A firm that rents spraying equipment to farms and contractors needs a battery-powered six-rotor crop sprayer. A different crew takes it out almost every day, over rough tracks and in a van full of other gear. It meets dust, fertiliser, hard landings and a hose-down every evening.

One person must unfold it, fill it, change its battery and pack it away without tools. The liquid container must lift out for rinsing. The depot must be able to replace an arm, motor, propeller blade, pump or leg with hand tools and no soldering.

The aircraft flies planned tracks, holds its height over the crop and senses obstacles ahead and behind. It sends the operator a forward picture. The depot's chargers serve 12-cell lithium packs of 44.4 V, so it must run on one of those.

| Need | Target or limit |
|---|---|
| Yearly volume | 2,000 |
| Liquid carried | 16 L |
| Mass with battery, tank empty | 28 kg at most |
| Ground covered with rotors turning | 2.6 × 2.6 m at most |
| Packed size, tank in place | 1.25 m long, 0.65 m wide, 0.95 m high at most |
| Lift at 44.4 V | at least 1.6 times loaded weight |
| Flight on one charge, starting full | at least 7 min, with a fifth of the charge left; the tank is emptied in that time |
| Sprayed width from 2 m above the crop | at least 4 m |
| Clearance over stubble, standing | at least 130 mm |
| Level landing with a full tank | twice the loaded weight |
| Compartments for electronics | IP65 |
| Air temperature | up to 35 °C |

# The design

I start with weight. I expect 23 kg with the battery and an empty tank. With 16 kg of liquid that makes 39 kg, and I use 40 kg, or 392 N. Each rotor hovers on 392 / 6 = 65 N, and the lift target asks for 105 N. I plan for 120 N on 44.4 V. A fresh pack may give 135 N, so every arm is designed for 150 N.

**Six rotors that must pack into a van**

The largest regular hexagon inside 2.6 m would take propellers of about 850 mm, with the nose and tail motors some 875 mm from the middle. I want those two arms to fold straight down, in front of and behind the landing gear. Their pivots are 536 mm above the ground and the nose pivot is 326 mm from the middle, so that arm would be 549 mm long and its motor would hit the ground. I choose 784 mm propellers and a reach of 430 mm at nose and tail. The folded motors then hang about 62 mm clear.

The side arms reach 630 mm, too long to fold down, so they swing 110° along the body. The front pair is at z 528 and the rear pair at z 580. Folded, the tubes pass with 52 − 40 = 12 mm between them. The rear arms go first, and polyurethane clips hold all four. The closest propellers, rear and tail, have shafts 805.5 mm apart, which leaves 21.5 mm between tips.

**A body with a hole in the middle**

The liquid belongs near the middle of the rotors, so that trim changes little as it drains, and the tank must lift out upward. One large moulding round that opening would need slides for six arms in a single tool. I split the body into a nose and a tail housing in PA6-GF30, joined by two 25 × 50 × 1.5 mm aluminium beams. With three rotors pulling 150 N each, the bending at the tank is about 225 N·m. Each beam takes half: 112,000 / 2,800 mm³ = 40 MPa, modest against the 170 MPa at which 6063-T6 yields. The bond at the beams' ends is still to be worked out.

The housings have 3 mm walls, 4.5 mm behind the arms, and deep ribs that carry the nose and tail arms' moments inward. The price of the split is that the beams are bonded in, so a cracked housing is a workshop job.

The tank is blown in HDPE, which makes the hollow shape in one piece. Its column drops between the beams and its shoulders rest on them. Two fillers have 84 mm openings, and the outlet is at the lowest point. Welded feet let the tank stand on its own and keep its outlet off the floor. Leaf springs click into grooves in tank and battery, so neither is strapped down; their hold on rough tracks is to be tested.

**The fold joint**

A side arm brings 150 N × 0.63 m = 94.5 N·m to its fold. The tube is woven carbon, 40 mm outside and 37 inside. Where it leaves the root fitting the stress is 150 × 559 / 1,683 mm³ = 50 MPa. Aluminium of the same section would add about 0.6 kg over six arms.

An over-centre latch is quicker, but it works loose as it wears. Play of 0.1 mm over the 51 mm trough becomes 1.2 mm at the rotor. I use a ribbed sleeve that screws over a half-open trough and wedges it, with a saddle on the open side, onto the tube by a 10° cone. It keeps 1.5 mm of travel for wear. The 5 mm pitch on 49 mm gives a lead angle of 1.9°, so it holds by friction at rest; under vibration and creep that has to be tested.

The arm root is die-cast and turns in bronze bushes on a 6 mm stainless bolt with a plain shank. I estimate up to 1.6 kN on a side arm's lower cheek, still to be tested. On the bare bolt that would press the nylon with about 36 MPa. A 12 mm brass bush brings it to about 21 MPa. Four M5 screws hold each stub to an aluminium backing plate. If the stub tips on its edge, the worst screw carries about 1.3 kN, or 90 MPa.

**Rotors**

At hover each rotor needs about 2.4 N·m at 2,870 rpm. A motor wound for 100 rpm/V gives 0.095 N·m per ampere, so it draws 25 A of phase current against a continuous 30 A. At 5 N·m it draws 52 A, where the controller limits it. The shaft runs in two sealed 12 × 24 × 6 bearings, one at each end of the stator's tower.

I could keep the speed controllers in the body. If each loses 3% of its 850 W, that puts 150 W into sealed boxes. They go under the motors instead, bonded to cast covers, and 16 vanes in each bell draw air past them.

The blades fold on bolts, so they stow along the arms or across the tail. At 24,000 a year, and with rental crews breaking them, I mould them in PA6-GF30. I expect 58 g with its centre 165 mm from the shaft, so the pull at 3,900 rpm is 0.058 × 0.165 × 408² = 1.6 kN. A fresh pack makes it 1.8 kN. The root's stress and fatigue life have to be worked out before release. The root is 10 mm thick, with two flutes below to avoid voids. The bolt is tightened on a 10 mm steel sleeve, so the blade stays free to turn.

**Spraying and standing**

A separate boom would be one more thing to fold and bend. I hang a short bar under each front motor, which puts nozzles 0.66 and 0.85 m either side of the centreline, in the downwash. Emptying 16 L in 7 min takes 2.3 L/min, and there are two pumps of 5 L/min.

The legs are 18 × 2 mm 6061-T6 tube, splayed by 18° and tied by cross braces. In a level landing at twice the weight each takes 196 N. At the brace that gives 196 × 75.5 / 363 mm³ = 41 MPa. The skids, of the same tube, stand on foam sleeves centred 112 mm beyond the legs, which gives 196 × 112 / 363 = 60 MPa. Moulded clamps hold the tubes, so a bent one is replaced alone.

**Power, assembly and repair**

Hovering draws about 115 A and full thrust about 317 A, so the battery plug is rated at 350 A. Nose and tail each have a distribution board feeding three motors. The motor leads run inside the arms, with a loose coil that the fold draws on, and end in plugs that pass every hole on the way.

The housings and beams come together first, then landing gear, pumps, arms and motors, boards, covers, propellers, tank and battery. A motor comes off with four clamp screws, once its leads are unplugged under the canopy or rear cover; a front one also needs its spray hose uncoupled. A side arm's pivot bolt is reached from below. Radars look ahead, behind and down; two satellite antennas and a camera complete the sensing.

**Check against the brief**

- Volume: the main mouldings, castings and blown tank suit 2,000 aircraft a year; not costed.
- Liquid: 16 L intended; the tank's volume isn't shown and must be taken from the model.
- Mass: 23 kg estimated, to be confirmed by weighing.
- Ground covered: 2.25 × 2.30 m, met.
- Packed size: about 1.10 × 0.58 × 0.83 m, met.
- Lift: 720 / 392 = 1.8 by calculation; to be tested.
- Flight: 22 Ah × 0.8 / 115 A = 9 min at constant full weight; to be tested, with the emptying time.
- Sprayed width: to be tested.
- Clearance: 156 mm under the tank's feet, met.
- Landing: the leg and skid tubes pass by calculation: 60 MPa, or 180 MPa if a bolt hole trebles it, against a yield of 240 MPa; the nylon brackets and clamps are to be tested, above all with one skid touching first.
- IP65: gaskets, sealed leads and membrane vents are provided for both housings; to be tested. The motor bases miss it: they are open and drain. Each speed controller in them is therefore bought potted to IP65, and the plugs of its phase and lamp leads are set in silicone sealant before the cover is closed; this may add weight and has to be tested before release.
- 35 °C: I estimate 78 °C at the stator in a loaded hover; to be tested, with the battery and the sealed boards.
- Fertiliser: corrosion resistance isn't shown; to be tested, above all on the brass cheek bushes, which ammonia can crack.
- Handling without tools: provided for by hand-worked sleeves, clips, catches and plug, but still to be tried by one person; the hoses uncouple by hand before the tank lifts out.
- Repair with hand tools and no soldering: met, though two canopy screws lie under the tank.
- 44.4 V pack, tracks and sensing: provided for; flight behaviour is to be tested.

The weak spots are still open. The nose and tail arms only hang when folded, and each needs a clip for the van. I estimate that their rotors rise about 16 mm at 150 N; how that affects control is to be tested. The clips may let go at as little as 30 N, so they need tighter jaws or a strap. There is no stop button on the aircraft. Pulling the battery plug cuts everything, but it can't be reached safely past turning propellers. So the radio has a guarded stop key that disarms the motors, and the flight controller is set to stop the rotors on the ground if the link is lost. Both must be tested before release. No motor has its own fuse, and that need is missed: a faulty motor lead could burn before the pack's 350 A fuse blows. Each motor feed needs a screwed-in fuse on its board. A bolted fuse for 58 V measures about 41 × 12 mm, and the plugs leave two places of 44 × 15 mm but none for a third. The board and the leads to it must therefore be laid out anew, and the fuses must be in and tested before release; the model doesn't have them.

design.py (build123d, millimetres) builds the pieces and their assembly, and ends with product, the parts list, where each made piece names the folder of its shop programs. Its other words: bodies: what moves as one, the first standing still; joins: how the copies of a body hold; joints: a tree, each at 0 in the pose drawn; stops: copies that meet at the end of a range; cables: drawn only; order: each copy with the way it comes from, and how far; show: about six seconds of the product at work; slings: cloth or cord fast to two bodies; bends: pressed aside as the other moves; carries: the load of its use; yearly: how many are made in a year; spec: the ratings, loads, sizes and flows of such a product; drives: what moves each axis; tools: tool points with their payload; balances: it walks, flies, swims or balances. Part 1 of 4:

FILE: design.py
"""Six-rotor crop sprayer with a 16 litre tank. The nose points to -x; the left side is at -y."""

import functools
import itertools
import math
from collections import defaultdict, namedtuple
from statistics import mean

from build123d import *


DRAFT = 0.7  # on deep moulded walls and ribs
CAST_DRAFT = 1.5  # on die castings
CUT = Mode.SUBTRACT
X, Y, Z = Vector(1, 0, 0), Vector(0, 1, 0), Vector(0, 0, 1)
SIDES = (-1, 1)
HERE, ALONG_X = Location(), Rot(0, 90, 0)
CLEAR = {2.2: 2.6, 2.9: 3.4, 3: 3.4, 3.5: 4, 4: 4.5, 5: 5.5, 6: 6.6}  # clearance holes
PILOT = {2.2: 1.8, 2.9: 2.3, 3.5: 2.8}  # holes for thread-forming screws

# Arms: rotor centre, heading in plan, distance from the fold to the rotor, roll of the fold's axis, hand of the propeller
Arm = namedtuple("Arm", "name rotor heading reach roll hand")
END_Z, FRONT_Z, REAR_Z = 556, 528, 580
END_REACH, SIDE_REACH = 430, 630
FRONT_ROTOR, FRONT_SWEEP = (-416, 758), 18.5
REAR_ROTOR, REAR_SWEEP = (415, 748), 21
NOSE = Arm("nose", (-756, 0, END_Z), 180, END_REACH, 0, 1)
FRONT_LEFT = Arm("front left", (FRONT_ROTOR[0], -FRONT_ROTOR[1], FRONT_Z), 270 - FRONT_SWEEP, SIDE_REACH, 90, -1)
REAR_LEFT = Arm("rear left", (REAR_ROTOR[0], -REAR_ROTOR[1], REAR_Z), 270 + REAR_SWEEP, SIDE_REACH, -90, 1)
TAIL = Arm("tail", (714, 0, END_Z), 0, END_REACH, 0, -1)
# Neighbours turn opposite ways all round, as the flight controller's six-rotor mix needs.
REAR_RIGHT = Arm("rear right", (*REAR_ROTOR, REAR_Z), 90 - REAR_SWEEP, SIDE_REACH, 90, 1)
FRONT_RIGHT = Arm("front right", (*FRONT_ROTOR, FRONT_Z), 90 + FRONT_SWEEP, SIDE_REACH, -90, -1)
ARMS = [NOSE, FRONT_LEFT, REAR_LEFT, TAIL, REAR_RIGHT, FRONT_RIGHT]
END_FOLD, SIDE_FOLD = 90, 110

# Fold: x runs out along the arm from the pivot, and the arm folds toward -z
TUBE_D, TUBE_BORE, TUBE_START = 40, 37, 26
PIVOT_DROP, EYE_R, BUSH_D, BUSH_L = 20, 9, 8, 10
STUB_BACK, STUB_FACE, STUB_END, STUB_FLOOR = -32, 20, 71, -32
STUB_R, STUB_RIB, FORK_R = 20.5, 24.5, 16.8
STUB_RIBS_X, STUB_RIBS_Z, PIVOT_CELL = (-31, -22, -12.5, 0, 12.5), (8, -1, -9, -31), (12.5, 11)  # the cell between the ribs round the pivot, by its half sizes
CHEEK_BUSH_D, CHEEK_BUSH_L, CHEEK_FLANGE, CHEEK_PRESS, CHEEK_BOSS_D = 12, 7.5, (13.6, 1), 0.05, 17  # a knurled bush spreads the bolt's load over each cheek
PIVOT_D, PIVOT_HOLE_D, PIVOT_WASHER, PIVOT_ACCESS_D = 6, 6.1, (12, 6.4, 1.6), 13  # a side arm's bolt goes in through its ear from below
PIVOT_L, PIVOT_THREAD, PIVOT_RUN_OUT, PIVOT_PILOT = 50.5, 6.5, 0.7, 2  # the bushes run on the bolt's plain shank, which ends in a counterbore of the tapped cheek bush
PIVOT_PITCH, PIVOT_SOCKET = 1, (4, 2.1)  # M6, and the hexagon socket of an ISO 7380 head
STUB_SCREWS = [(side * y, z) for y, z in ((8.5, 8), (12, -16.5)) for side in SIDES]  # they are driven along the trough before the arm goes in
LIMITER_D, LIMITER_L, LIMITER_FLANGE, STUB_WELL_D, STUB_BOSS_D = 7, 16, (9, 1), 9.6, 13.4
STUB_CABLE_Z, STUB_CABLE_D = -5.5, 19  # the wall and the plate behind it pass an XT60 plug
BACK_T, BACK_HALF, BACK_Z, CLINCH_D = 3, 20, (-22.7, 17), 6.35  # the plate behind the wall, and the holes for its closed nuts
POWER_SPOT, SIGNAL_SPOT, COAX_SPOT = (2.9, 1.2), (0, -3.8), (0, 5.8)  # leads beside and above the middle of their way
TROUGH_D, TROUGH_LIP, THREAD_D, THREAD_PITCH, THREAD_TURNS = 45, -6, 49, 5, 4
NUT_D, NUT_TIP, NUT_RELIEF, THREAD_PLAY, SLEEVE_MOUTH = 49.4, 1.2, (28, 4.15), 0.2, 21.5  # the sleeve's thread
CONE_X, CONE_ANGLE, TAKE_UP = 64, 10, 1.5  # the sleeve seats on this cone alone, and has so much travel left for wear
CONE_BITE, SADDLE_GAP, SADDLE_KEY_X, SADDLE_KEY_D = 0.04, 0.6, 48, 5  # the tightened sleeve presses the trough in by the bite
ROOT_W, ROOT_NECK_D, ROOT_MOUTH, ROOT_END = 31.6, 31, -4, 71
FLARE_R, FLARE_X, THROAT_R = 11.5, 3, 12.1  # the root's mouth is a bell, which the leads lie on when the arm is folded
SLEEVE_D, SLEEVE_L, SLEEVE_GRIP, SLEEVE_RIBS, SLEEVE_TRAVEL = 56, 61, 37, 24, 80
HOSE_CLIP_AT, HOSE_DROP = 268, 27

# Motor: z = 0 on the arm's axis
MOTOR_D, BASE_TOP, BASE_BOTTOM, BASE_WALL, SPLIT = 88.6, 8, -16, 3.3, 0.5
CLAMP_END, TUBE_STOP, CLAMP_R = -104, -54, 23.5
CLAMP_PLAN = [(CLAMP_END, 24.5), (-100, 24.5), (-98, 31), (-75, 31), (-70, 25.5)]
CLAMP_SCREWS = [(x, side * 26) for x in (-80, -93) for side in SIDES]
CLAMP_EAR_H, CABLE_HOLE_Z, CABLE_HOLE = 6.5, -5, (22, 14)  # the oval hole and its bush pass an XT60 plug
CLAMP_OVALS, CLAMP_OVAL = (-66, -88), (22, 10, 0.6)
CLAMP_KEY_X, CLAMP_KEY_D = -86, 4  # a peg in the clamp enters the tube and sets the rotor upright
TOWER_D, TOWER_TOP = 32, 33
STATOR_D, STATOR_Z, STATOR_H = 81, 13, 20
SHAFT_D, BEARING_D, BEARING_W, BEARING_Z = 12, 24, 6, (3, 27)  # 6901-2RS
WAIST_D = 22  # between the bearings; it is bored with one seat, and the other is set from it
BEARING_SEAT_D, LEAD_IN = BEARING_D - 0.015, 0.7  # an N7 seat; the lead-in is cast, and half of it is left after machining
RING_Z, RING_TOP, RING_BORE, BELL_TOP, BELL_T = 9, 36.2, 85, 41, 2
VANES, VANE_T, VANE_START, BELL_VENT_W = 16, 2, 21, 10.5  # the bell is a fan: it draws air through cover, deck and stator, and throws it out at its rim
DECK_VENTS, DECK_VENT_R, DECK_VENT_D = (30, 60, 150, 210, 270, 300, 330), 31, 12  # they drain the stator's room too
COVER_VENTS, COVER_VENT_R, COVER_VENT = [turn + a for turn in (0, 120, 240) for a in (30, 60, 90)], 34, (14, 5)
LIP_TOP, LIP_T, LIP_GAP = 12, 1.8, 0.5  # a lip inside the bell keeps grit out of the air gap
COVER_D, COVER_BOTTOM, COVER_T, COVER_SCREW_R = 85, -26, 2.5, 36
COVER_SCREWS = [(COVER_SCREW_R * math.cos(math.radians(a)), COVER_SCREW_R * math.sin(math.radians(a))) for a in (0, 120, 240)]
ESC_D, ESC_TOP, STOCK = 60, -8.5, 0.35  # stock is left on cast faces that are machined
LAMP_X, LAMP_BOTTOM, LAMP_LEAD, LAMP_HOLE_D, LAMP_SOCKET = (-57, -37), -30, (-47.4, 7.2), 5.4, (-10, 12)
PHASE_OUT, PHASE_IN, PHASE_Z = (20.9, 25.4, 29.9), (16, 21.5, 27), -5.5  # radii at which the phase leads leave the stator and plug into the controller
HUB_SCREWS = [(x, y) for x in (-11, 11) for y in (-11, 11)]
HUB_FOOT, HUB_TOP, PLATE_T, PLATE_W, PLATE_SLOT, SHAFT_HEAD = 4, 56.6, 3, 15, (20.5, 17, 5), (17, 2)
BLADE_PIVOT, PLATE_EAR_D, WASHER_T, PROP_D = 39, 24, 1, 784
BLADE_EYE_D = 22.5  # its wall is as thick as can be moulded sound
BLADE_TONGUE_X, BLADE_TONGUE_R = 29, 5  # the root runs from its eye into the blade as a tongue, whose flanks are tangent to the eye
BLADE_ROOT_T, BLADE_ROOT_LAND, BLADE_RUN_OUT = 10, 1.5, 8  # the root has draft above a land at the parting, and its underside fades into the blade at this angle
BLADE_FLUTE, BLADE_FLUTE_W = [(6.6, 4.1), (66, 2.5)], 3  # two flutes core the root from below, along the pull of the blade
BLADE_FLUTE_TOP, BLADE_FLUTE_DEEP = 0.7, 36  # the height of their floor, and the station from which they run out
BLADE_SLEEVE_D, SPRING_BORE, SPRING_H, BLADE_FLOAT = 10, 14, 3.2, 0.4  # the bolt is tightened on a sleeve, and a wave spring sets the friction
BLADE_BORE, BLADE_BORE_DRAFT = BLADE_SLEEVE_D + 0.2, 0.6  # at the top of the eye; it widens downward
SPRING_SEAT = HUB_TOP + BLADE_FLOAT - SPRING_H
SLEEVE_SEAT, HUB_BOSS = SPRING_SEAT - 2, BELL_TOP + 1.5  # the sleeve stands in a recess of the hub, which takes the blade's pull
BLADE_Z = HUB_TOP + BLADE_FLOAT + WASHER_T + BLADE_ROOT_T / 2
PLATE_Z = BLADE_Z + BLADE_ROOT_T / 2 + WASHER_T
BLADE_RISE = 2.2  # the blade lies above the middle of its root, so that its pull does not add to the bending by its lift
# from the pivot: station, leading edge, trailing edge, thickness, pitch angle, share of the rise
BLADE_ROWS = [(4, 10.2, -10.2, 9.4, 0, 0), (18, 11.5, -13, 9, 3, 0), (34, 14, -21, 7.3, 10, 0.2), (54, 17, -33, 5.7, 15, 0.6), (78, 18, -39, 5, 17, 0.85), (110, 17, -38, 4.3, 17, 1),
              (155, 15, -33, 3.7, 15, 1), (205, 13, -27, 3.2, 13, 1), (255, 11, -22, 2.7, 11, 1), (305, 9, -17, 2.3, 10, 1), (356, 7, -12, 1.8, 9, 1)]
BLADE_EDGE = 1  # land on both edges

# Housings
FLOOR_Z, WALL, PAD_WALL, RIB_T, RIB_H = 499, 3, 4.5, 2.2, 9
FLOOR_TOP = FLOOR_Z + WALL
GASKET_T, GASKET_GAP, SEAL_WASHER_T = 3, 2, 0.8  # closed-cell foam gaskets, and washers under the screws that pass a cover or the floor
EAR_HALF, EAR_POCKET, EAR_FACE = 29, 24.7, 16.3
EAR_PLAN = [(EAR_FACE, -29), (EAR_FACE, 34), (-52, 54)]  # along the arm, toward the fold
NOSE_REAR, NOSE_SIDE, RIM_DIP, RIM_RISE = -96, 136.6, (-186, 560), (0.46, 0.09)
NOSE_RIM = [(-326, 0), (-300, 89), (-240, 118.8), (RIM_DIP[0], NOSE_SIDE), (NOSE_REAR, NOSE_SIDE)]
NOSE_PROW_LEAN = 12.5
PROW_PAD, PROW_PAD_H = [(62, 501), (99, 501), (87, 604), (78, 604), (85, 546), (57, 546)], 1.4  # y and z of a fluted pad, and of the bead that runs up from it
PROW_FLUTES, PROW_FLUTE = (66, 74, 82, 90), (4.5, 507, 540)
CANOPY_WALL, CANOPY_SKIRT, CANOPY_LAP, CANOPY_WELL = 2.2, 2.6, 0.8, 6.2
CANOPY_GASKET_T, CANOPY_GAP = 3.6, 2.6
CANOPY_RIDGE, CANOPY_CREASE = (-172, 0, 701), (-163, 75, 684)
CANOPY_SCREWS = [(-303, 50), (-246, 105), (-117, 130.5), (-102, 50)]  # the last pair lies under the tank
TAIL_FRONT, TAIL_STEP, TAIL_STEP_Z, TAIL_SIDE = 60.5, 79, 600, 130.6
DECK_Z, DECK_T = REAR_Z + EAR_HALF, 2.4  # underside and wall of the rear cover
TAIL_RIM = [(TAIL_STEP, TAIL_SIDE), (128, TAIL_SIDE), (150, 141), (216.4, 115.5), (246.5, 63), (265.5, 55.7), (276, 0)]
GASKET_LINE = [*TAIL_RIM[:3], (177, TAIL_SIDE), (209, TAIL_SIDE), (223.4, 103.6), *TAIL_RIM[4:]]  # under the rear cover's skirt
HUMP_TOP, CREST_TOP = 634, 641
RECESS = [(70, 90), (183, 90), (203, 60), (208, 40)]
SHELF_SCREW, WING_SCREWS = (184, 66), [(154, 157), (202, 135)]
BAY_X, BAY_L, BAY_W, BAY_FLOOR = 115, 101, 151, 469
BEAM_Y, BEAM_W, BEAM_H, BEAM_WALL, BEAM_X = 113.5, 25, 50, 1.5, (-154, 141)
BEAM_TOP = FLOOR_TOP + BEAM_H
WEB_T, WEB_DRAFT, WEB_LOW, WEB_HIGH, WEB_Y = 2.5, 0.6, 545, 558, 27.2  # deep ribs that carry the arms' moments
NOSE_WEBS_X, TAIL_WEB_X, WEB_WINDOW = (-228, BEAM_X[0] - 2.1), BEAM_X[1] + 2.4, (19, 511, 548)
SPINE_Y, SPINE_KNEE_X, SPINE_KNEE_R, SPINE_RAMP_X = 49, 231, 8, 205  # the tail stub's ribs pass beside the board, and rise toward its seat
Clip = namedtuple("Clip", "x wall base rise reach")  # rise: from the base's middle to the arm that it holds
FRONT_CLIP, REAR_CLIP = Clip(-117, 140.5, 538, REAR_Z - 538, 51.5), Clip(99, 134.5, 562, FRONT_Z - 562, 44.7)
CLIP_SCREWS = [(x, z) for x in (-12, 12) for z in (-18, 18)]
CLIP_NOTCH = (2, 14)  # in each side of the base
CLIP_PAD_T, CLIP_HOLE_DEPTH = 5.7, 5  # the holes end in their bosses and leave the wall whole
CLIP_BASE_T, CLIP_W, CLIP_T, CLIP_TAPER, CLIP_MOUTH = 5, 14, 7, 2, 34  # the jaws are thicker by the taper at their root, and thinner toward their tips
ANTENNA_AT, ANTENNA_SCREW, ANTENNA_FOOT = (-15, 5), 20, 2.4

# Leaf springs on the wall between tank and battery click into a groove of each
CATCH_W, CATCH_T, CATCH_BEND, CATCH_PAD, CATCH_TOP = 30, 0.8, 3.2, (10, 2), 578  # the pad's length and height
CATCH_RUNS, CATCH_ANGLES, CATCH_FREE = (12, 33, 9.6, 3), (3, 42, -90), 2.5  # straights and the bends between them; free, the first is bent so much further
CATCH_HOLES, TANK_CATCH_Y, GROOVE_R = [(6, -9), (6, 9)], 52, 5

# Electrics
BOARD_L, BOARD_W, BOARD_T, BOARD_Z = 56, 90, 2, 514
BOARD_HOLES = [(x, y) for x in (-23, 23) for y in (-40, 40)]
NOSE_BOARD_X, TAIL_BOARD_X = -190, 203
MOTOR_PLUGS, AUX_PLUGS = [(-19, 0, 90), (-2, -33, 0), (-2, 33, 0)], [(-19, -21, 90), (-19, 21, 90), (-2, 0, 90)]  # x, y, angle of the row of pins
MOTOR_PLUG, AUX_PLUG = (7.2, 16, 8.4, 22), (5, 10.4, 5.4, 17)  # XT60 and XT30, mated: pitch, length, width, height
FEED_AT, FEED_PLUG = (14, 0, 90), (14, 26, 12, 44)
MOTOR_PIN_D, AUX_PIN_D, FEED_PIN_D = 4.5, 2.7, 6.2
STANDOFF_L, TRAY_L, TRAY_W, TRAY_T = 70, 140, 100, 2
TRAY_R, TRAY_SLOT, TRAY_SLOTS = 8, (24, 10), [(x, y) for x in (-50, 50) for y in (-38, 38)]
TRAY_Z = BOARD_Z + BOARD_T + STANDOFF_L
NOSE_VENT, TAIL_VENT, NOSE_AERIAL, TAIL_AERIAL, SNAP_HOLE_D = (-172, 12), (222, 0), (-278, 38.5), (214, 70), 10  # all four snap into the floor from below
LINK_AT, LINK_HEADING, LINK_L, LINK_RAILS = (160, -107.5), 38, 62, (12, 46)  # the plug in the nose's supply lies on two rails in the tail
NOSE_GROMMETS, TAIL_GROMMET, GROMMET_D = [(-124, 0), (-246, -69), (-246, 69)], (170, 102), 20
SOCKET_X, SOCKET_SCREW, SOCKET_PLAN, POLES_Y = 190, 34, (16, 56), (-19.5, -6.5, 6.5, 19.5)
BATTERY_TOP, BATTERY_LID = 695, (106, 158, 26)
GLAND_X, GLAND_Y, PLUG_LEAD_Y, PLUG_LEAD_Z, PLUG_LOOP_X = 170, (60, 67), (15, 8), (650, 657), (243, 250)  # the pack's leads run in a loop over the rear cover to its plug

# Tank
TANK_WALL, TANK_R, TANK_X, TANK_BOTTOM = 2.6, 8, -28, 208
COLUMN_X, COLUMN_HALF, COLUMN_CORNER, BAND_X, BAND_H = (-90, 51), 95, 15, (-38, 10), 3.5
CAP_TOP, CAP_TILT, CAP_D, CAP_H, CAP_T, CAP_FLUTES = (139, 801), 28, 120, 24, 3, 12
NECK_D, NECK_BORE, NECK_PITCH, SEAL_GAP, SEAL_T = 110, 84, 6, 2, 3
STUD_TIP, STUD_D, BREATHER_D, VENT_D = -CAP_T - 3, 9, 5, 3  # each vent passes 5 L/min at 0.002 bar
COLLAR_H, COLLAR_SNAP, STRAP_W, STRAP_PIN, STRAP_LOOP = 14, 0.6, 13, (66, -32), 91
HANDLE, LEDGE_BLEND, NECK_BLEND = [(37, 806), (79, 755)], 2.8, 3.5  # the handle's bend and its root in the neck
OUTLET_D, OUTLET_L, GUIDE_Y, GUIDE_PLAY = 30, 18, 73, 2  # the guides run by the corners, where the full tank does not bulge
FOOT_X, FOOT_H = 57.5, 52

# Landing gear
GEAR_X, LEG_X, LEG_SPLAY = -5, 119, 18
SKID_Y, SKID_L, FOAM_D, FOAM_BORE, FOAM_L = 273, 604, 35, 17, 144
LEG_D, BRACE_D, LEG_WALL, GEAR_WALL, BRACE_Z = 18, 16, 2, 1.5, 250
SPLAY = math.radians(LEG_SPLAY)
LEG_TOP = (FLOOR_Z - FOAM_D / 2) / math.cos(SPLAY)  # along the leg from the skid
LEG_BRACE = (BRACE_Z - FOAM_D / 2) / math.cos(SPLAY)
BRACE_HALF = SKID_Y - LEG_BRACE * math.sin(SPLAY)
LEG_FOOT, BRACE_GAP = 9.3, 13  # where the tubes start, from the axis that they meet
TEE_D, TEE_GAP, TEE_SEAT, TEE_EAR_SEAT = 25, 0.3, 13, 8
SKID_TEE_PINS, SKID_TEE_EARS, SKID_TEE_L, SKID_TEE_H = (0, 18), (13.5, 38), 36, 44
BRACE_TEE_EARS, BRACE_TEE_PIN, BRACE_TEE_L, BRACE_TEE_H = (21, 13), 35, 42, 40
LEG_BOLT_X, BRACKET_T, BRACKET_L, BRACKET_SCREWS = 20, 5, 48, [(16, -24), (16, -41)]
BRACKET_LUG = 5.5
RIVET_NUT_D, RIVET_FLANGE = 6.1, (9, 0.8)  # blind nuts through floor and beam take the leg bolts from below
RADAR_HOLES, RADAR_FLANGE_T = [(x, y) for x in (-19, 19) for y in (-35, 35)], 5
RADAR_SEAT, RADAR_LEAN, RADAR_UNDER, RADAR_PIN_Y, RADAR_WALL = (-28, 18), 12, (-10, -42), 22, 4

# Spray gear
STEM_D, STEM_Z, STEM_SCREW_Z, SOCKET_BOTTOM, SOCKET_T = 18, (-163, -51), (-151, -70), -81, 3.5
BAR_TOP, BAR_BOTTOM, BAR_HUB_TOP, BAR_REACH, BAR_VEE, BAR_TIP = -160, -182, -130, 101, 6, -222
BAR_W, BAR_HUB_R, BAR_DROP, BAR_SEAM = 18, 13, 38, (42, 1, 0.5)  # a seam across each branch: place, width, depth
TEE_AT, TEE_REACH, TEE_SCREW_Z, TEE_LUG, NOZZLE_THREAD, NOZZLE_TOP = (21, -163), 20, -175, 5, 14, 16
PUMP_AT, PUMP_SCREWS = (-165, 50), [(x, y) for x in (-42, 50) for y in (-31, 31)]
PUMP_EAR_T, PUMP_INSERT_L = 4, 8
PUMP_INLET, PUMP_OUTLET = (56, 0, -66), (14, 36, -28)
METER_X, CAMERA_X, SENSOR_SCREW_Y = -248, -281, 16

Bore = namedtuple("Bore", "at along d depth tap", defaults=[0])  # a drilled hole; tap is the size of the drill under a thread


def lean(height, draft=DRAFT):
    return height * math.tan(math.radians(draft))


def motor_place(arm):
    return Pos(*arm.rotor) * Rot(0, 0, arm.heading)


def fold_place(arm):
    return motor_place(arm) * Pos(-arm.reach, 0, 0) * Rot(arm.roll, 0, 0)


def spot(place, *point):
    return (place * Pos(*point)).position


def way(place, direction):
    return spot(place, *direction) - place.position


def both_sides(half):
    """The whole outline from its half at +y."""
    return [*half, *((x, -y) for x, y in reversed(half) if y)]


def grown(points, by):
    """A polygon with its sides moved outward."""
    turn = math.copysign(1, sum(a[0] * b[1] - a[1] * b[0] for a, b in zip(points, points[1:] + points[:1])))
    corners = []
    for before, here, after in zip(points[-1:] + points[:-1], points, points[1:] + points[:1]):
        first, second = ((Vector(b) - Vector(a)).normalized().cross(Z) * turn for a, b in ((before, here), (here, after)))
        moved = Vector(here) + (first + second) * (by / (1 + first.dot(second)))
        corners.append((moved.X, moved.Y))
    return corners


def oblong(x0, x1, y0, y1):
    return [(x0, y0), (x1, y0), (x1, y1), (x0, y1)]


def outline(points, plane=Plane.XY, height=0):
    return Wire.make_polygon([plane.from_local_coords((u, v, height)) for u, v in points])


def prism(points, start, end, draft=0, plane=Plane.XY):
    """A polygon drawn from start to end along the plane's normal; it narrows by the draft on its way."""
    if not draft:
        return Solid.extrude(Face(outline(points, plane, start)), plane.z_dir * (end - start))
    return Solid.make_loft([outline(points, plane, start), outline(grown(points, -lean(abs(end - start), draft)), plane, end)], ruled=True)


def across(points, half=400, draft=0):
    """An outline in x and z, drawn to both sides of y = 0."""
    if not draft:
        return prism(points, -half, half, plane=Plane.XZ)
    narrow = grown(points, -lean(half, draft))
    return Solid.make_loft([outline(narrow, Plane.XZ, -half), outline(points, Plane.XZ), outline(narrow, Plane.XZ, half)], ruled=True)


def block(x0, x1, y0, y1, z0, z1):
    return prism(oblong(x0, x1, y0, y1), z0, z1)


def peg(at, along, d, length, draft=0):
    """A round boss or hole that narrows by the draft on its way."""
    plane = Plane(origin=at, z_dir=along)
    return Solid.make_cone(d / 2, d / 2 - lean(length, draft), length, plane) if draft else Solid.make_cylinder(d / 2, length, plane)


def turned(profile, axis=Axis.Z):
    """A solid of revolution from (radius, height) points. About x or y, its seam lies underneath."""
    out = X if axis.direction == Z else -Z
    return Solid.revolve(Face(Wire.make_polygon([axis.position + out * r + axis.direction * h for r, h in profile])), 360, axis)


def rib(start, end, thickness=RIB_T):
    """The outline of a straight rib."""
    a, b = Vector(start), Vector(end)
    side = (b - a).normalized().cross(Z) * (thickness / 2)
    return [(p.X, p.Y) for p in (a + side, b + side, b - side, a - side)]


def hexagon(flats, corners=6):
    r = flats / 2 / math.cos(math.pi / corners)
    return [(r * math.cos(2 * math.pi * k / corners), r * math.sin(2 * math.pi * k / corners)) for k in range(corners)]


def bored(holes):
    return [peg(Vector(h.at) - Vector(h.along) * 0.5, h.along, d, depth + 0.5) for h in holes for d, depth in ((h.d, h.depth), (h.tap, h.depth + 3)) if d]


def facet(a, b, c, inside):
    """The plane through three corners, as a point and its outward normal."""
    a = Vector(a)
    normal = (Vector(b) - a).cross(Vector(c) - a).normalized()
    return a, normal if normal.dot(a - Vector(inside)) > 0 else -normal


def upright(a, b, z, inside, angle=DRAFT):
    """A wall under the edge a-b at height z, which leans in by the angle on its way down."""
    point, normal = facet((*a, z), (*b, z), (*a, z - 1), (*inside, z))
    return point, (normal - Z * lean(1, angle)).normalized()


def faceted(planes, inset=0):
    """The convex body behind these planes and their mirror images in y, smaller all round by inset."""
    body = block(-500, 500, -300, 300, 100, 1000)
    for point, normal in planes:
        for side in SIDES if abs(normal.Y) > 1e-6 else (1,):
            p, n = Vector(point.X, side * point.Y, point.Z), Vector(normal.X, side * normal.Y, normal.Z)
            body = body.split(Plane(origin=p - n * inset, z_dir=n), Keep.BOTTOM)
    return body


def softened(planes, radius, inset=0):
    """The same body with its edges rounded."""
    return faceted(planes, radius).offset_3d([], radius - inset, kind=Kind.ARC) if radius > inset else faceted(planes, inset)


def level(z, up=1):
    return Vector(0, 0, z), Z * up


def square(x, out=1):
    return Vector(x, 0, 0), X * out


def paired(*solids):
    return [copy for solid in solids for copy in (solid, solid.mirror(Plane.XZ))]


def drilled(blank, holes):
    with BuildPart() as piece:
        add(blank)
        add(bored(holes), mode=CUT)
    return piece.part


# ---------------------------------------------------------------- Housings and covers


def rim_z(x):
    """Height of the nose housing's rim."""
    return RIM_DIP[1] + abs(x - RIM_DIP[0]) * RIM_RISE[x > RIM_DIP[0]]


def above_rim(lift=0):
    return across([*((x, rim_z(x) + lift) for x in (-420, RIM_DIP[0], 0)), (0, 800), (-420, 800)])


def ear_plan(arm):
    return [tuple(spot(fold_place(arm), x, 0, -toward))[:2] for x, toward in EAR_PLAN]


def ear(arm):
    """The shroud round a side stub: two plates, a back wall and a rib, open toward the fold."""
    back, front, root = ear_plan(arm)
    fold, z, inner = math.copysign(1, root[0] - back[0]), arm.rotor[2], 85
    outer_x = back[0] - fold * lean(back[1] - inner)
    pocket = oblong(*sorted((back[0] + fold * 2.9, root[0] + fold * 30)), z - EAR_POCKET, z + EAR_POCKET)
    rib_x = spot(fold_place(arm), STUB_BACK, 0, STUB_FLOOR).X + fold * 9
    with BuildPart() as shroud:
        add(prism([(outer_x, inner), back, front, root, (root[0], inner)], z - EAR_HALF, z + EAR_HALF))
        add(prism(pocket, -110, -200, -DRAFT, Plane.XZ), mode=CUT)
        add(prism(pocket, -110, -inner, DRAFT, Plane.XZ), mode=CUT)
        add(prism(oblong(rib_x - 1.6, rib_x + 1.6, z - EAR_POCKET - 2, z + EAR_POCKET + 2), -120, -149, DRAFT, Plane.XZ))
        if arm is FRONT_RIGHT:
            split(bisect_by=ear_top(arm), keep=Keep.BOTTOM)
    return shroud.part.solid()


def ear_top(arm):
    """The top of a front ear, which falls outward by the draft."""
    side = math.copysign(1, arm.rotor[1])
    return Plane(origin=(0, side * 110, FRONT_Z + EAR_HALF), x_dir=X, z_dir=(0, side * lean(1), 1))


def antenna_place(arm):
    at, top = spot(fold_place(arm), ANTENNA_AT[0], 0, -ANTENNA_AT[1]), ear_top(arm)
    return Location(top) * Pos(at.X, at.Y - top.origin.Y, 0) * Rot(0, 0, arm.heading)


def stub_seat(arm, top, skin):
    """The flat that a side stub is screwed to, and the thicker wall behind it."""
    place = Location(Plane(origin=(*tuple(fold_place(arm).position)[:2], 0), x_dir=way(fold_place(arm), X), z_dir=Z))
    toward, z = math.copysign(1, arm.roll), arm.rotor[2]
    span = sorted((-toward * 22, toward * 25.5))
    seat = block(STUB_BACK - 3.8, STUB_BACK, *span, z - EAR_POCKET - 1, z + EAR_POCKET + 1)
    backing = prism(oblong(STUB_BACK - PAD_WALL + lean(top - z), STUB_BACK - 2.2, *sorted((-toward * 22.5, toward * 26))), top, FLOOR_Z + 1, -DRAFT)
    return [place * seat, (place * backing).intersect(skin).solid()]


def stub_facing(arm):
    """What is taken off the wall in front of the seat."""
    floor, crown, ahead = (spot(fold_place(arm), STUB_BACK + x, 0, z) for x, z in ((0, STUB_FLOOR - 1), (0, STUB_RIB + 0.5), (2, STUB_RIB + 0.5)))
    free = floor + Vector(math.copysign(0.1, floor.X - crown.X), 2.2)
    return prism([(p.X, p.Y) for p in (floor, crown, ahead, free)], floor.Z - EAR_POCKET, floor.Z + EAR_POCKET)


def tank_guides(wall, face):
    """Two ribs on the wall at that x, which guide the tank's face."""
    out = math.copysign(1, face - wall)
    return paired(prism(oblong(GUIDE_Y - 1.3, GUIDE_Y + 1.3, FLOOR_TOP + 3, BEAM_TOP + 8), wall - out * 1.5, face - out * GUIDE_PLAY, DRAFT, Plane.YZ))


def stub_holes(arm):
    place, inward = fold_place(arm), -way(fold_place(arm), X)
    holes = [Bore(spot(place, STUB_BACK, y, z), inward, d, PAD_WALL + 3) for y, z, d in [(0, STUB_CABLE_Z, STUB_CABLE_D), *((y, z, CLEAR[5]) for y, z in STUB_SCREWS)]]
    access = Bore(spot(place, 0, 0, -PIVOT_DROP) - Z * EAR_HALF, Z, PIVOT_ACCESS_D, EAR_HALF - EAR_POCKET + 4)
    return [*holes, access] if arm.roll else holes


def end_recess(arm, wall=0):
    """The recess in the prow or stern that an end stub sits in; with wall, what closes it inside."""
    place, half, top = fold_place(arm), STUB_RIB + 1, STUB_RIB + 2
    if not wall:
        return place * prism(oblong(-half, half, -80, top), STUB_BACK, STUB_BACK + 40, -2, Plane.YZ)
    behind = STUB_BACK - PAD_WALL - lean(80)
    return place * prism(oblong(behind, 30, -half - wall - 1.5, half + wall + 1.5), -80, top + wall + 0.5, DRAFT)


def clip_place(clip, side):
    return Pos(clip.x, side * clip.wall, clip.base) * Rot(0, 0, 90 - side * 90)


def clip_pads(clip):
    """A boss for each screw, and a frame of ribs between them."""
    corners = [(clip.x + x, clip.base + z) for x, z in CLIP_SCREWS]
    bosses = [peg((x, clip.wall - CLIP_PAD_T, z), Y, 6, CLIP_PAD_T, 3) for x, z in corners]
    sides = [pair for pair in itertools.combinations(corners, 2) if pair[0][0] == pair[1][0] or pair[0][1] == pair[1][1]]
    return paired(*bosses, *(prism(rib(*pair), CLIP_PAD_T - clip.wall, -clip.wall, 1, Plane.XZ) for pair in sides))


def clip_holes(clip):
    return [Bore(spot(clip_place(clip, side), x, 0, z), Y * -side, PILOT[2.2], CLIP_HOLE_DEPTH) for side in SIDES for x, z in CLIP_SCREWS]


def leg_bolts(end):
    """Where the two legs at that end (-1 nose, 1 tail) are bolted to the floor and the beams."""
    return [(GEAR_X + end * LEG_X + along * LEG_BOLT_X, side * BEAM_Y) for side in SIDES for along in SIDES]


def rivet_holes(end):
    d, depth = RIVET_FLANGE
    return [peg((*at, FLOOR_Z), Z, *size) for at in leg_bolts(end) for size in ((RIVET_NUT_D, WALL), (d + 0.3, depth))]


def beam_windows(x0, x1):
    return paired(block(x0, x1, BEAM_Y - BEAM_W / 2 - 0.2, BEAM_Y + BEAM_W / 2 + 0.2, FLOOR_TOP, BEAM_TOP + 0.3))


def board_bosses(x):
    return [peg((x + dx, y, BOARD_Z), -Z, 8, BOARD_Z - FLOOR_Z - 1, -1) for dx, y in BOARD_HOLES]


def board_sockets(x):
    return [peg((x + dx, y, BOARD_Z), -Z, 4, BOARD_Z - FLOOR_TOP) for dx, y in BOARD_HOLES]


def floor_ribs(lines):
    return [prism(rib(a, b, RIB_T + 0.2), FLOOR_Z + 1, FLOOR_TOP + RIB_H, DRAFT) for a, b in lines]


def web(x, top_line):
    """A deep rib across a housing, by the y and z of its top edge."""
    top = max(z for y, z in top_line)
    plate = prism(oblong(x - WEB_T / 2, x + WEB_T / 2, -150, 150), top + 1, FLOOR_Z + 1, -WEB_DRAFT)
    return plate.intersect(prism([*top_line, (top_line[-1][0], FLOOR_Z), (top_line[0][0], FLOOR_Z)], x - 5, x + 5, plane=Plane.YZ)).solid()


def web_windows(x, out):
    """The way for the leads through the rib at the beams' ends; it is cored from the tank's side, toward out."""
    width, low, high = WEB_WINDOW
    return paired(prism(oblong(BEAM_Y - width / 2, BEAM_Y + width / 2, low, high), x - out * 2.3, x + out * 2.3, 2, Plane.YZ))


def nose_webs():
    """Two ribs from side to side, two from the nose stub's seat to the first of them, and a cheek and a frame for each beam."""
    saddle = [(-140, WEB_HIGH), (-100, WEB_HIGH), (-75, WEB_LOW), (75, WEB_LOW), (100, WEB_HIGH), (140, WEB_HIGH)]
    seat, end, top = spot(fold_place(NOSE), STUB_BACK - 2, 0, 0).X, NOSE_WEBS_X[0], END_Z + STUB_RIB
    spine = prism(oblong(seat - 5, end + 5, WEB_Y - WEB_T / 2, WEB_Y + WEB_T / 2), top + 1, FLOOR_Z + 1, -WEB_DRAFT)
    slope = across([(seat, FLOOR_Z), (seat, top), (seat + 4, top), (end, WEB_LOW - 1), (end, FLOOR_Z)])
    cheek = BEAM_Y - BEAM_W / 2 - 2.5
    socket = prism(oblong(NOSE_WEBS_X[1] + 0.2, NOSE_REAR, cheek - WEB_T / 2, cheek + WEB_T / 2), WEB_HIGH - 2, FLOOR_Z + 1, -WEB_DRAFT)
    frame = prism(oblong(NOSE_REAR - PAD_WALL + 0.4, NOSE_REAR, cheek, NOSE_SIDE), rim_z(NOSE_REAR) - 2, FLOOR_Z + 1, -WEB_DRAFT)
    return [*(web(x, saddle) for x in NOSE_WEBS_X), *paired(spine.intersect(slope).solid(), socket, frame)]


def post_pin(x, y, top, d):
    """The hollow in a tall screw post, open underneath."""
    return peg((x, y, top - 11), -Z, d, top - 11 - FLOOR_Z + 1, -DRAFT)


def prow_facet():
    tip, corner = ((*p, rim_z(p[0])) for p in NOSE_RIM[:2])
    return facet(tip, corner, (tip[0] + lean(tip[2] - FLOOR_Z, NOSE_PROW_LEAN), 0, FLOOR_Z), (NOSE_BOARD_X, 0, END_Z))


@functools.cache
def nose_skin(inset=0):
    walls = [upright(a, b, rim_z((a[0] + b[0]) / 2), (NOSE_BOARD_X, 0)) for a, b in zip(NOSE_RIM[1:], NOSE_RIM[2:] + [(NOSE_REAR, 0)])]
    return faceted([prow_facet(), *walls, level(FLOOR_Z, -1), level(700)], inset)


def prow_pad():
    point, normal = prow_facet()
    face, (width, low, high) = Plane(origin=point, z_dir=normal), PROW_FLUTE

    def laid(points):
        return [tuple(face.to_local_coords(Axis((0, y, z), X).intersect(face)))[:2] for y, z in points]

    with BuildPart() as pad:
        add(prism(laid(PROW_PAD), -0.5, PROW_PAD_H, 25, face))
        add([prism(laid(oblong(y - width / 2, y + width / 2, low, high)), PROW_PAD_H + 0.2, 0.4, 25, face) for y in PROW_FLUTES], mode=CUT)
    return pad.part.solid()


def canopy_seat(x):
    """Height of the face on which a canopy boss meets its post."""
    return round(rim_z(x))


def mid_post(near, far, half, top):
    """A box against the nose housing's cheek, under the middle canopy screw; near and far are measured outward from the screw."""
    cheek = (Vector(NOSE_RIM[2]) - Vector(NOSE_RIM[1])).get_signed_angle(X)
    return Pos(*CANOPY_SCREWS[1]) * Rot(0, 0, cheek) * prism(oblong(-half, half, near, far), canopy_seat(CANOPY_SCREWS[1][0]) - top, FLOOR_Z - 1, -DRAFT)


def nose_slots():
    """Hollows under the canopy's posts: two in the prow, two from below, two behind the clips and two toward the tank."""
    (prow_x, prow_y), _, (side_x, side_y), (rear_x, rear_y) = CANOPY_SCREWS
    prow = prism(oblong(prow_x - 20, prow_x + 2, prow_y - 2, prow_y + 2), canopy_seat(prow_x) - 11, FLOOR_Z + 20, -DRAFT)
    side = prism(oblong(side_x - 1.8, side_x + 1.8, FLOOR_TOP + 1, canopy_seat(side_x) - 11), 1 - side_y, -side_y - 12, -2, Plane.XZ)
    rear = prism(oblong(rear_y - 1.8, rear_y + 1.8, FLOOR_TOP + 1, canopy_seat(rear_x) - 11), rear_x - 1, rear_x + 12, -2, Plane.YZ)
    return paired(prow), paired(mid_post(-2.5, 5.4, 4, 11)), paired(side), paired(rear)


def nose_posts():
    (prow_x, prow_y), (mid_x, mid_y), (side_x, side_y), (rear_x, rear_y) = CANOPY_SCREWS
    prow = prism(oblong(prow_x - 14, prow_x + 4.5, prow_y - 4.2, prow_y + 4.2), canopy_seat(prow_x), FLOOR_Z, -DRAFT)
    side = prism(oblong(side_x - 4, side_x + 4, side_y - 3.4, NOSE_SIDE + 2), canopy_seat(side_x), FLOOR_Z, -DRAFT)
    rear = prism(oblong(rear_x - 3.4, NOSE_REAR + 2, rear_y - 4, rear_y + 4), canopy_seat(rear_x), FLOOR_Z, -DRAFT)
    return paired(prow, mid_post(-4.8, 12, 6.3, 8), peg((mid_x, mid_y, canopy_seat(mid_x)), -Z, 7.4, 9, -DRAFT), side, rear)


def pump_place(side):
    return Pos(PUMP_AT[0], side * PUMP_AT[1], FLOOR_Z)


def pump_screws():
    return [spot(pump_place(side), x, y, 0) for side in SIDES for x, y in PUMP_SCREWS]


def pump_sockets():
    """Blind holes under the floor for the inserts that the pumps are screwed to."""
    return [peg(at, Z, 5, PUMP_INSERT_L + 1) for at in pump_screws()]

@functools.cache
def nose_moulding():
    ribs = [((x, -98), (x, 98)) for x in (-267, -190)] + [((-300, y), (-92, y)) for y in (-88, -50, 50, 88)] + [((-267, 0), (NOSE_WEBS_X[1], 0))]
    pump_bosses = [peg(at + Z * (PUMP_INSERT_L + 3), -Z, 8.6, PUMP_INSERT_L + 2, -1) for at in pump_screws()]
    sensor_screws = [(x, side * SENSOR_SCREW_Y) for x in (METER_X, CAMERA_X) for side in SIDES]
    with BuildPart() as inner:  # ribs and posts
        add([*floor_ribs(ribs), *nose_webs(), *nose_posts(), *board_bosses(NOSE_BOARD_X), *pump_bosses, end_recess(NOSE, WALL)])
        add(nose_skin(WALL / 2), mode=Mode.INTERSECT)
    with BuildPart() as housing:
        add([nose_skin(), *paired(ear(FRONT_RIGHT), prow_pad()), *clip_pads(FRONT_CLIP)])
        add([nose_skin(WALL), above_rim()], mode=CUT)
        add([inner.part, *paired(*stub_seat(FRONT_RIGHT, FRONT_Z + EAR_HALF, nose_skin(0.5)))])
        add(tank_guides(NOSE_REAR, COLUMN_X[0]))
        add([*paired(stub_facing(FRONT_RIGHT)), end_recess(NOSE), *beam_windows(NOSE_REAR - 5.5, NOSE_REAR + 1), *board_sockets(NOSE_BOARD_X)], mode=CUT)
        add([*web_windows(NOSE_WEBS_X[1], -1), *(slot for group in nose_slots() for slot in group)], mode=CUT)
        add(paired(*(peg((x, y, canopy_seat(x) + 3), -Z, PILOT[2.9], 12) for x, y in CANOPY_SCREWS)), mode=CUT)
        add([*rivet_holes(-1), *pump_sockets(), *(peg((*at, FLOOR_Z), Z, CLEAR[3], WALL) for at in sensor_screws)], mode=CUT)
        add([peg((*at, FLOOR_Z), Z, GROMMET_D, WALL) for at in NOSE_GROMMETS], mode=CUT)
        add([peg((*at, FLOOR_Z), Z, SNAP_HOLE_D, WALL) for at in (NOSE_VENT, NOSE_AERIAL)], mode=CUT)
    return housing.part


def nose_holes():
    antennas = [Bore(spot(antenna_place(arm), 0, y, 0), -Z, d, 5) for arm in (FRONT_LEFT, FRONT_RIGHT) for y, d in ((0, 4.5), (-ANTENNA_SCREW, PILOT[2.2]), (ANTENNA_SCREW, PILOT[2.2]))]
    return [*stub_holes(NOSE), *stub_holes(FRONT_LEFT), *stub_holes(FRONT_RIGHT), *clip_holes(FRONT_CLIP), *antennas]


def make_nose_housing():
    return drilled(nose_moulding(), nose_holes())


@functools.cache
def canopy_skin(inset=0):
    inside, plan = (-200, 0, 600), grown(both_sides(NOSE_RIM), CANOPY_LAP)[: len(NOSE_RIM)]
    eaves = [(x, y, rim_z(x) + CANOPY_GAP + CANOPY_SKIRT) for x, y in plan]
    skirt = [upright(a, b, rim_z((a[0] + b[0]) / 2), inside[:2], -2) for a, b in zip(plan, plan[1:] + [(plan[-1][0], 0)])]
    roof = [facet(eaves[0], CANOPY_RIDGE, CANOPY_CREASE, inside), *(facet(a, b, CANOPY_CREASE, inside) for a, b in zip(eaves[1:], eaves[2:]))]
    back = facet(eaves[-1], (eaves[-1][0], 0, eaves[-1][2]), CANOPY_CREASE, inside)
    return softened([*skirt, *roof, back, level(540, -1)], CANOPY_WALL, inset)


def canopy_wells():
    return paired(*(peg((x, y, canopy_seat(x) + CANOPY_WELL), Z, 6.2, 60, -1) for x, y in CANOPY_SCREWS))


def make_canopy():
    with BuildPart() as bosses:
        add(paired(*(peg((x, y, canopy_seat(x)), Z, 8.4, 60, -2) for x, y in CANOPY_SCREWS)))
        add(canopy_skin(CANOPY_WALL / 2), mode=Mode.INTERSECT)
    with BuildPart() as canopy:
        add(canopy_skin())
        add(canopy_skin(CANOPY_WALL), mode=CUT)
        add(above_rim(CANOPY_GAP), mode=Mode.INTERSECT)
        add(bosses.part)
        add(canopy_wells(), mode=CUT)
        add(paired(*(peg((x, y, canopy_seat(x)), Z, CLEAR[2.9], 8) for x, y in CANOPY_SCREWS)), mode=CUT)
    return canopy.part


def make_canopy_gasket():
    plan = both_sides(NOSE_RIM)
    with BuildPart() as gasket:
        add(prism(grown(plan, CANOPY_LAP), 540, 660))
        add(prism(grown(plan, -2.4), 540, 660), mode=CUT)
        add(above_rim(), mode=Mode.INTERSECT)
        add(above_rim(CANOPY_GASKET_T), mode=CUT)
    return gasket.part


TAIL_RIM_Z = DECK_Z - GASKET_GAP


@functools.cache
def tail_skin(inset=0):
    """The tub, the swelling under each ear and the stern, which overlap."""
    inside, z = (160, 0), TAIL_RIM_Z
    start, swell, crest, corner, waist, stern_corner, stern = TAIL_RIM
    ends = [level(FLOOR_Z, -1), level(700)]
    pad, stern_wall = upright(crest, corner, z, inside), upright(stern_corner, stern, z, inside, 11.5)
    quarter = upright(corner, waist, z, inside, 5)
    tub = faceted([square(TAIL_STEP - 1 if inset else TAIL_FRONT, -1), upright(start, swell, z, inside), pad, quarter, stern_wall, *ends], inset)
    swelling = faceted([upright(swell, crest, z, inside), pad, quarter, square(110, -1), square(215), *ends], inset)
    block_wall = upright(waist, stern_corner, z, inside, 5)
    return tub.fuse(swelling, faceted([square(200, -1), block_wall, stern_wall, *ends], inset)).clean()


def bay(wall=0):
    """The battery's well; with wall, its outside, which is widest at the floor of the tub."""
    plan = oblong(BAY_X - BAY_L / 2, BAY_X + BAY_L / 2, -BAY_W / 2, BAY_W / 2)
    if not wall:
        return faceted([*(upright(a, b, BAY_FLOOR, (BAY_X, 0), 0.6) for a, b in zip(plan[1:], plan[2:] + plan[:1])), level(BAY_FLOOR, -1), level(700)])
    wide = grown(plan, wall)
    return Solid.make_loft([outline(grown(wide, -1), height=BAY_FLOOR - WALL), outline(wide, height=FLOOR_Z + 1), outline(grown(wide, -lean(120, 0.6)), height=FLOOR_Z + 121)], ruled=True)


def bulkhead(depth):
    """All that lies ahead of the tail's front wall, so far into that wall."""
    return across([(0, 490), (TAIL_STEP + depth + 1.4, 490), (TAIL_STEP + depth - 0.2, 620), (0, 620)])


def beam_porches():
    """Hollows beside the battery that open toward the tank."""
    porch = prism(oblong(BAY_W / 2 + 3.8, BEAM_Y + BEAM_W / 2 + 0.4, FLOOR_TOP, TAIL_STEP_Z - WALL), TAIL_STEP + 2, TAIL_FRONT - 1, -DRAFT, Plane.YZ)
    return paired(porch.intersect(bulkhead(0)).solid())


def shelf_posts():
    return paired(post_pin(*SHELF_SCREW, DECK_Z, 9))


def catch_path():
    """The underside of a catch in x and z, as the corners of its straights."""
    points, angle = [Vector()], 0
    for run, before, after in zip(CATCH_RUNS, (0, *CATCH_ANGLES), (*CATCH_ANGLES, 0)):
        angle += before
        tangents = sum(lean(CATCH_BEND + CATCH_T * (turn > 0), abs(turn) / 2) for turn in (before, after))
        points.append(points[-1] + X.rotate(Axis.Z, angle) * (run + tangents))
    return points


CATCH_X, CATCH_YS = TAIL_FRONT - CATCH_PAD[1], (-TANK_CATCH_Y, 0, TANK_CATCH_Y)
GROOVE_Z = CATCH_TOP - catch_path()[3].X
CATCH_NOSE = catch_path()[3].Y - CATCH_BEND * (math.sqrt(2) - 1) + CATCH_T


def catch_place(y):
    """The outer catches look toward the tank; the middle one is turned over and reaches through the wall to the battery."""
    return Location(Plane(origin=(CATCH_X - CATCH_T * (not y), y, CATCH_TOP), x_dir=-Z, z_dir=-X if y else X))


def catch_pads():
    return [prism(oblong(y - CATCH_W / 2 - 1, y + CATCH_W / 2 + 1, CATCH_TOP - CATCH_PAD[0], CATCH_TOP + 1), TAIL_FRONT + 0.5, CATCH_X, 5, Plane.YZ) for y in CATCH_YS]


def catch_windows():
    low = CATCH_TOP - catch_path()[-1].X - 3
    return [prism(oblong(y - CATCH_W / 2 - 1.5, y + CATCH_W / 2 + 1.5, low, CATCH_TOP - CATCH_PAD[0] - 2), TAIL_FRONT - 0.5, BAY_X - BAY_L / 2, 3, Plane.YZ) for y in CATCH_YS]


def catch_groove(face, out, depth, half, inset=0):
    """A level groove in the face at that x, which looks toward out; with inset, the same groove seen from inside a wall."""
    turn = math.acos(1 - (depth + 0.1) / (2 * GROOVE_R))
    hollow, edge, lip = Vector(GROOVE_R - depth, 0), Vector(0.1 - GROOVE_R, 2 * GROOVE_R * math.sin(turn)), GROOVE_R - inset
    top, bend = edge + X * lip, edge + Vector(math.cos(turn), -math.sin(turn)) * lip
    with BuildPart() as groove:
        with BuildSketch(Plane(origin=(face, 0, GROOVE_Z), x_dir=X * out, z_dir=Y * -out)):
            with BuildLine():
                flank = TangentArc(top, bend, tangent=-Y)
                TangentArc(bend, hollow - X * (GROOVE_R + inset), tangent=flank % 1)
                Polyline(top, (5, top.Y), (5, 0))
                mirror(about=Plane.XZ)
            make_face()
        extrude(amount=half, both=True)
    return groove.part


def make_catch():
    corners = catch_path()
    with BuildPart() as catch:
        with BuildSketch(Plane.XZ):
            with BuildLine():
                FilletPolyline(*corners, radius=[CATCH_BEND + CATCH_T * (turn > 0) for turn in CATCH_ANGLES])
                offset(amount=CATCH_T, side=Side.LEFT)
            make_face()
        extrude(amount=CATCH_W / 2, both=True)
        with Locations(CATCH_HOLES):
            Cylinder(CLEAR[2.9] / 2, 4 * CATCH_T, mode=CUT)
    return catch.part


LINK_PLACE = Pos(*LINK_AT, FLOOR_TOP + RIB_H) * Rot(0, 0, LINK_HEADING)


def tail_spines():
    """Two ribs from the battery's well to the corners of the tail stub's seat."""
    well, seat, top = BAY_X + BAY_L / 2 + WALL - 1, spot(fold_place(TAIL), STUB_BACK - 2, 0, 0).X, END_Z + STUB_RIB + PAD_WALL
    with BuildPart() as spine:
        with BuildSketch(Plane.XY.offset(top + 1)):
            with BuildLine():
                FilletPolyline((well, SPINE_Y), (SPINE_KNEE_X, SPINE_Y), (seat, WEB_Y), radius=SPINE_KNEE_R)
                offset(amount=WEB_T / 2)
            make_face()
        extrude(amount=FLOOR_Z - top, taper=-WEB_DRAFT)
        add(across([(well, FLOOR_Z), (well, WEB_LOW), (SPINE_RAMP_X, WEB_LOW), (seat - 4, top), (seat, top), (seat, FLOOR_Z)]), mode=Mode.INTERSECT)
    return paired(spine.part.solid())


@functools.cache
def tail_moulding():
    ribs = [((x, -125), (x, 125)) for x in (203,)] + [((168, y), (270, y)) for y in (-22, 22)] + [((x, side * 78), (x, side * 100)) for x in (100, 122) for side in SIDES]
    ribs += [[tuple(spot(LINK_PLACE, x, side * 7, 0))[:2] for side in SIDES] for x in LINK_RAILS]
    with BuildPart() as inner:  # ribs and posts
        add([*floor_ribs(ribs), *tail_spines(), *board_bosses(TAIL_BOARD_X), end_recess(TAIL, WALL)])
        add(paired(peg((*SHELF_SCREW, DECK_Z), -Z, 13.5, DECK_Z - FLOOR_Z, -DRAFT), web(TAIL_WEB_X, [(y, TAIL_RIM_Z - 1.5) for y in (BAY_W / 2 + 2.4, 145)])))
        add(tail_skin(WALL / 2), mode=Mode.INTERSECT)
    with BuildPart() as room:
        add(tail_skin(WALL))
        add(bay(4.3), mode=CUT)
        add(bulkhead(2.7), mode=CUT)
    with BuildPart() as housing:
        add([tail_skin(), bay(4.3), *clip_pads(REAR_CLIP)])
        add([block(0, 400, -200, 200, TAIL_RIM_Z, 800), block(0, TAIL_FRONT, -200, 200, 400, 800)], mode=CUT)
        add(across([(0, TAIL_STEP_Z), (TAIL_STEP - 0.3, TAIL_STEP_Z), (TAIL_STEP, TAIL_RIM_Z), (0, TAIL_RIM_Z)]), mode=CUT)
        add(paired(ear(REAR_RIGHT).cut(tail_skin(WALL / 2)).solid()))
        add([room.part, bay(), *beam_porches()], mode=CUT)
        add([inner.part, *paired(*stub_seat(REAR_RIGHT, TAIL_RIM_Z, tail_skin(0.5)))])
        add([*tank_guides(TAIL_FRONT, COLUMN_X[1]), *catch_pads()])
        add(prism(grown(both_sides(GASKET_LINE), 0.3), TAIL_RIM_Z, DECK_Z + 1).cut(*paired(peg((*SHELF_SCREW, DECK_Z + 2), -Z, 14, 5))), mode=CUT)
        add([*paired(stub_facing(REAR_RIGHT)), end_recess(TAIL), *beam_windows(TAIL_STEP - 1, TAIL_STEP + 5), *board_sockets(TAIL_BOARD_X), *shelf_posts()], mode=CUT)
        add(web_windows(TAIL_WEB_X, 1), mode=CUT)
        add(paired(peg((*SHELF_SCREW, DECK_Z), -Z, PILOT[2.9], 9), *(peg((*at, DECK_Z), -Z, PILOT[2.2], 4.6) for at in WING_SCREWS)), mode=CUT)
        add([*rivet_holes(1), peg((*TAIL_GROMMET, FLOOR_Z), Z, GROMMET_D, WALL), *catch_windows()], mode=CUT)
        add([peg((*at, FLOOR_Z), Z, SNAP_HOLE_D, WALL) for at in (TAIL_VENT, TAIL_AERIAL)], mode=CUT)
        with Locations((BAY_X, 0, BAY_FLOOR - WALL / 2)), GridLocations(1, 44, 1, 3):
            Box(60, 24, WALL, mode=CUT)  # drains
    return housing.part


def tail_holes():
    catches = [Bore((CATCH_X, y + across_leaf, CATCH_TOP - along), X, PILOT[2.9], 6) for y in CATCH_YS for along, across_leaf in CATCH_HOLES]
    return [*stub_holes(TAIL), *stub_holes(REAR_LEFT), *stub_holes(REAR_RIGHT), *clip_holes(REAR_CLIP), *catches]


def make_tail_housing():
    return drilled(tail_moulding(), tail_holes())


def bay_notch(margin=0):
    """The opening for the battery in the rear cover and its gasket."""
    return block(0, BAY_X + BAY_L / 2 + 1.5 + margin, -BAY_W / 2 - 1.5 - margin, BAY_W / 2 + 1.5 + margin, 500, 700)


@functools.cache
def hump(inset=0):
    """The rear cover's raised horseshoe and its crest, less the recess for the battery and the scoop."""
    inside, low = (170, 0, 600), level(DECK_Z - 20, -1)
    eave, shoulder, corner = (TAIL_STEP, TAIL_SIDE - 1, 620), (206, 115, HUMP_TOP), (214, 119, 613)
    top = facet((TAIL_STEP, 115, HUMP_TOP - 4), shoulder, (206, 0, HUMP_TOP), inside)
    side = upright(eave[:2], (200, eave[1]), DECK_Z, inside[:2], -3)
    bevel = facet((TAIL_STEP, 115, HUMP_TOP - 4), shoulder, eave, inside)
    quarter = facet(shoulder, corner, (247, 60, 613), inside)
    front = upright((TAIL_STEP, 0), eave[:2], DECK_Z, inside[:2], -2)
    stern = facet((277, 0, 613), (266, 56, 613), (250, 52, CREST_TOP), inside)
    skirt = upright((277, 0), (266, 56), 613, inside[:2], -2)
    flank = facet((247, 62, 613), (266, 56, 613), (250, 50, CREST_TOP), inside)
    with BuildPart() as body:
        add(softened([top, side, bevel, quarter, front, square(246), low], DECK_T, inset))
        add(softened([level(CREST_TOP), stern, skirt, flank, square(190, -1), low], DECK_T, inset))
        add(prism(grown(both_sides(RECESS), inset - lean(30, 6)), DECK_Z + DECK_T - 30, 660, -6), mode=CUT)
        add(prism(grown(oblong(248, 300, -21, 21), inset), CREST_TOP - 6 - inset, 660, -20), mode=CUT)
    return body.part


def deck_plan():
    back, front, root = ear_plan(REAR_RIGHT)
    return both_sides([(TAIL_STEP, TAIL_SIDE + 0.6), (root[0] - 1, TAIL_SIDE + 0.6), (front[0] - 0.5, front[1] + 1), (back[0] + 1, back[1] + 0.5), (back[0] + 2, 106), (247, 63), (266.5, 56.5), (277.5, 0)])


def make_rear_cover():
    with BuildPart() as cover:
        add(hump())
        split(bisect_by=Plane.XY.offset(DECK_Z))
        add(prism(deck_plan(), DECK_Z, DECK_Z + DECK_T, 8))
        add([hump(DECK_T), bay_notch()], mode=CUT)
        add(paired(peg((*SHELF_SCREW, DECK_Z), Z, CLEAR[2.9], DECK_T), *(peg((*at, DECK_Z), Z, CLEAR[2.2], DECK_T) for at in WING_SCREWS)), mode=CUT)
        add(paired(peg((SOCKET_X, SOCKET_SCREW, DECK_Z), Z, CLEAR[3], DECK_T)), mode=CUT)
        with Locations((SOCKET_X, 0, DECK_Z + DECK_T / 2)):
            Box(*(size + 0.4 for size in SOCKET_PLAN), DECK_T, mode=CUT)
    return cover.part


def rear_gasket_outlines():
    rear, half = BAY_X + BAY_L / 2 + 1.5, BAY_W / 2 + 1.5
    outer = grown(both_sides(GASKET_LINE), -0.2)
    outer += [(outer[-1][0], -half), (rear, -half), (rear, half), (outer[0][0], half)]
    return outer, grown(outer, -4)


def make_rear_gasket():
    outer, inner = rear_gasket_outlines()
    with BuildPart() as gasket:
        with BuildSketch():
            Polygon(*outer, align=None)
            Polygon(*inner, align=None, mode=CUT)
        extrude(amount=GASKET_T, dir=Z)
    return gasket.part


def beam_holes():
    return [Bore((x, 0, -BEAM_H / 2), Z, RIVET_NUT_D, 3) for end in SIDES for x, y in leg_bolts(end) if y > 0]


def make_beam():
    with BuildPart() as beam:
        with BuildSketch(Plane.YZ.offset(BEAM_X[0])):
            RectangleRounded(BEAM_W, BEAM_H, 2)
            RectangleRounded(BEAM_W - 2 * BEAM_WALL, BEAM_H - 2 * BEAM_WALL, 2 - BEAM_WALL, mode=CUT)
        extrude(amount=BEAM_X[1] - BEAM_X[0])
        add(bored(beam_holes()), mode=CUT)
    return beam.part


def make_clip(clip):
    """A springy C that takes a folded arm, on a strut and a plate; y points away from the housing."""
    up, r, centre = math.copysign(1, clip.rise), TUBE_D / 2, (clip.reach, clip.rise)
    throat = math.sqrt(r**2 - (CLIP_MOUTH / 2) ** 2)
    mouth = both_sides([(throat - 4, CLIP_MOUTH / 2 - 1.4), (throat + 4, CLIP_MOUTH / 2 + 1.4), (throat + 4, r + 10), (r + 10, r + 10)])
    with BuildPart() as plate:
        with BuildSketch(Plane.XZ):
            RectangleRounded(34, 50, 6)
            with GridLocations(34, 0, 2, 1):
                RectangleRounded(2 * CLIP_NOTCH[0], CLIP_NOTCH[1], 1.5, mode=CUT)
            with Locations(CLIP_SCREWS):
                Circle(CLEAR[2.2] / 2, mode=CUT)
        extrude(amount=2 * CLIP_BASE_T, dir=Y)
        add(prism(oblong(-2, CLIP_BASE_T + 0.12, -24, 24), 0, 18, DRAFT, Plane.YZ), mode=Mode.INTERSECT)
    with BuildPart() as piece:
        add([prism(rib((2.5, up * 10), centre, 6), 0, CLIP_W / 2, DRAFT, Plane.YZ), peg((0, clip.reach - CLIP_TAPER, clip.rise), X, 2 * (r + CLIP_T), CLIP_W / 2, DRAFT)])
        add([peg((0, *centre), X, TUBE_D, CLIP_W, -DRAFT), prism([(y + clip.reach, z + clip.rise) for y, z in mouth], 0, CLIP_W, -DRAFT, Plane.YZ)], mode=CUT)
        add(plate.part)
        mirror(about=Plane.YZ)
    return piece.part


def make_front_clip():
    return make_clip(FRONT_CLIP)


def make_rear_clip():
    return make_clip(REAR_CLIP)


def make_controller_plate():
    with BuildPart() as plate:
        with BuildSketch():
            RectangleRounded(TRAY_L, TRAY_W, TRAY_R)
            with Locations(BOARD_HOLES):
                Circle(CLEAR[3] / 2, mode=CUT)
            with Locations(TRAY_SLOTS):
                SlotOverall(*TRAY_SLOT, mode=CUT)
        extrude(amount=TRAY_T)
    return plate.part
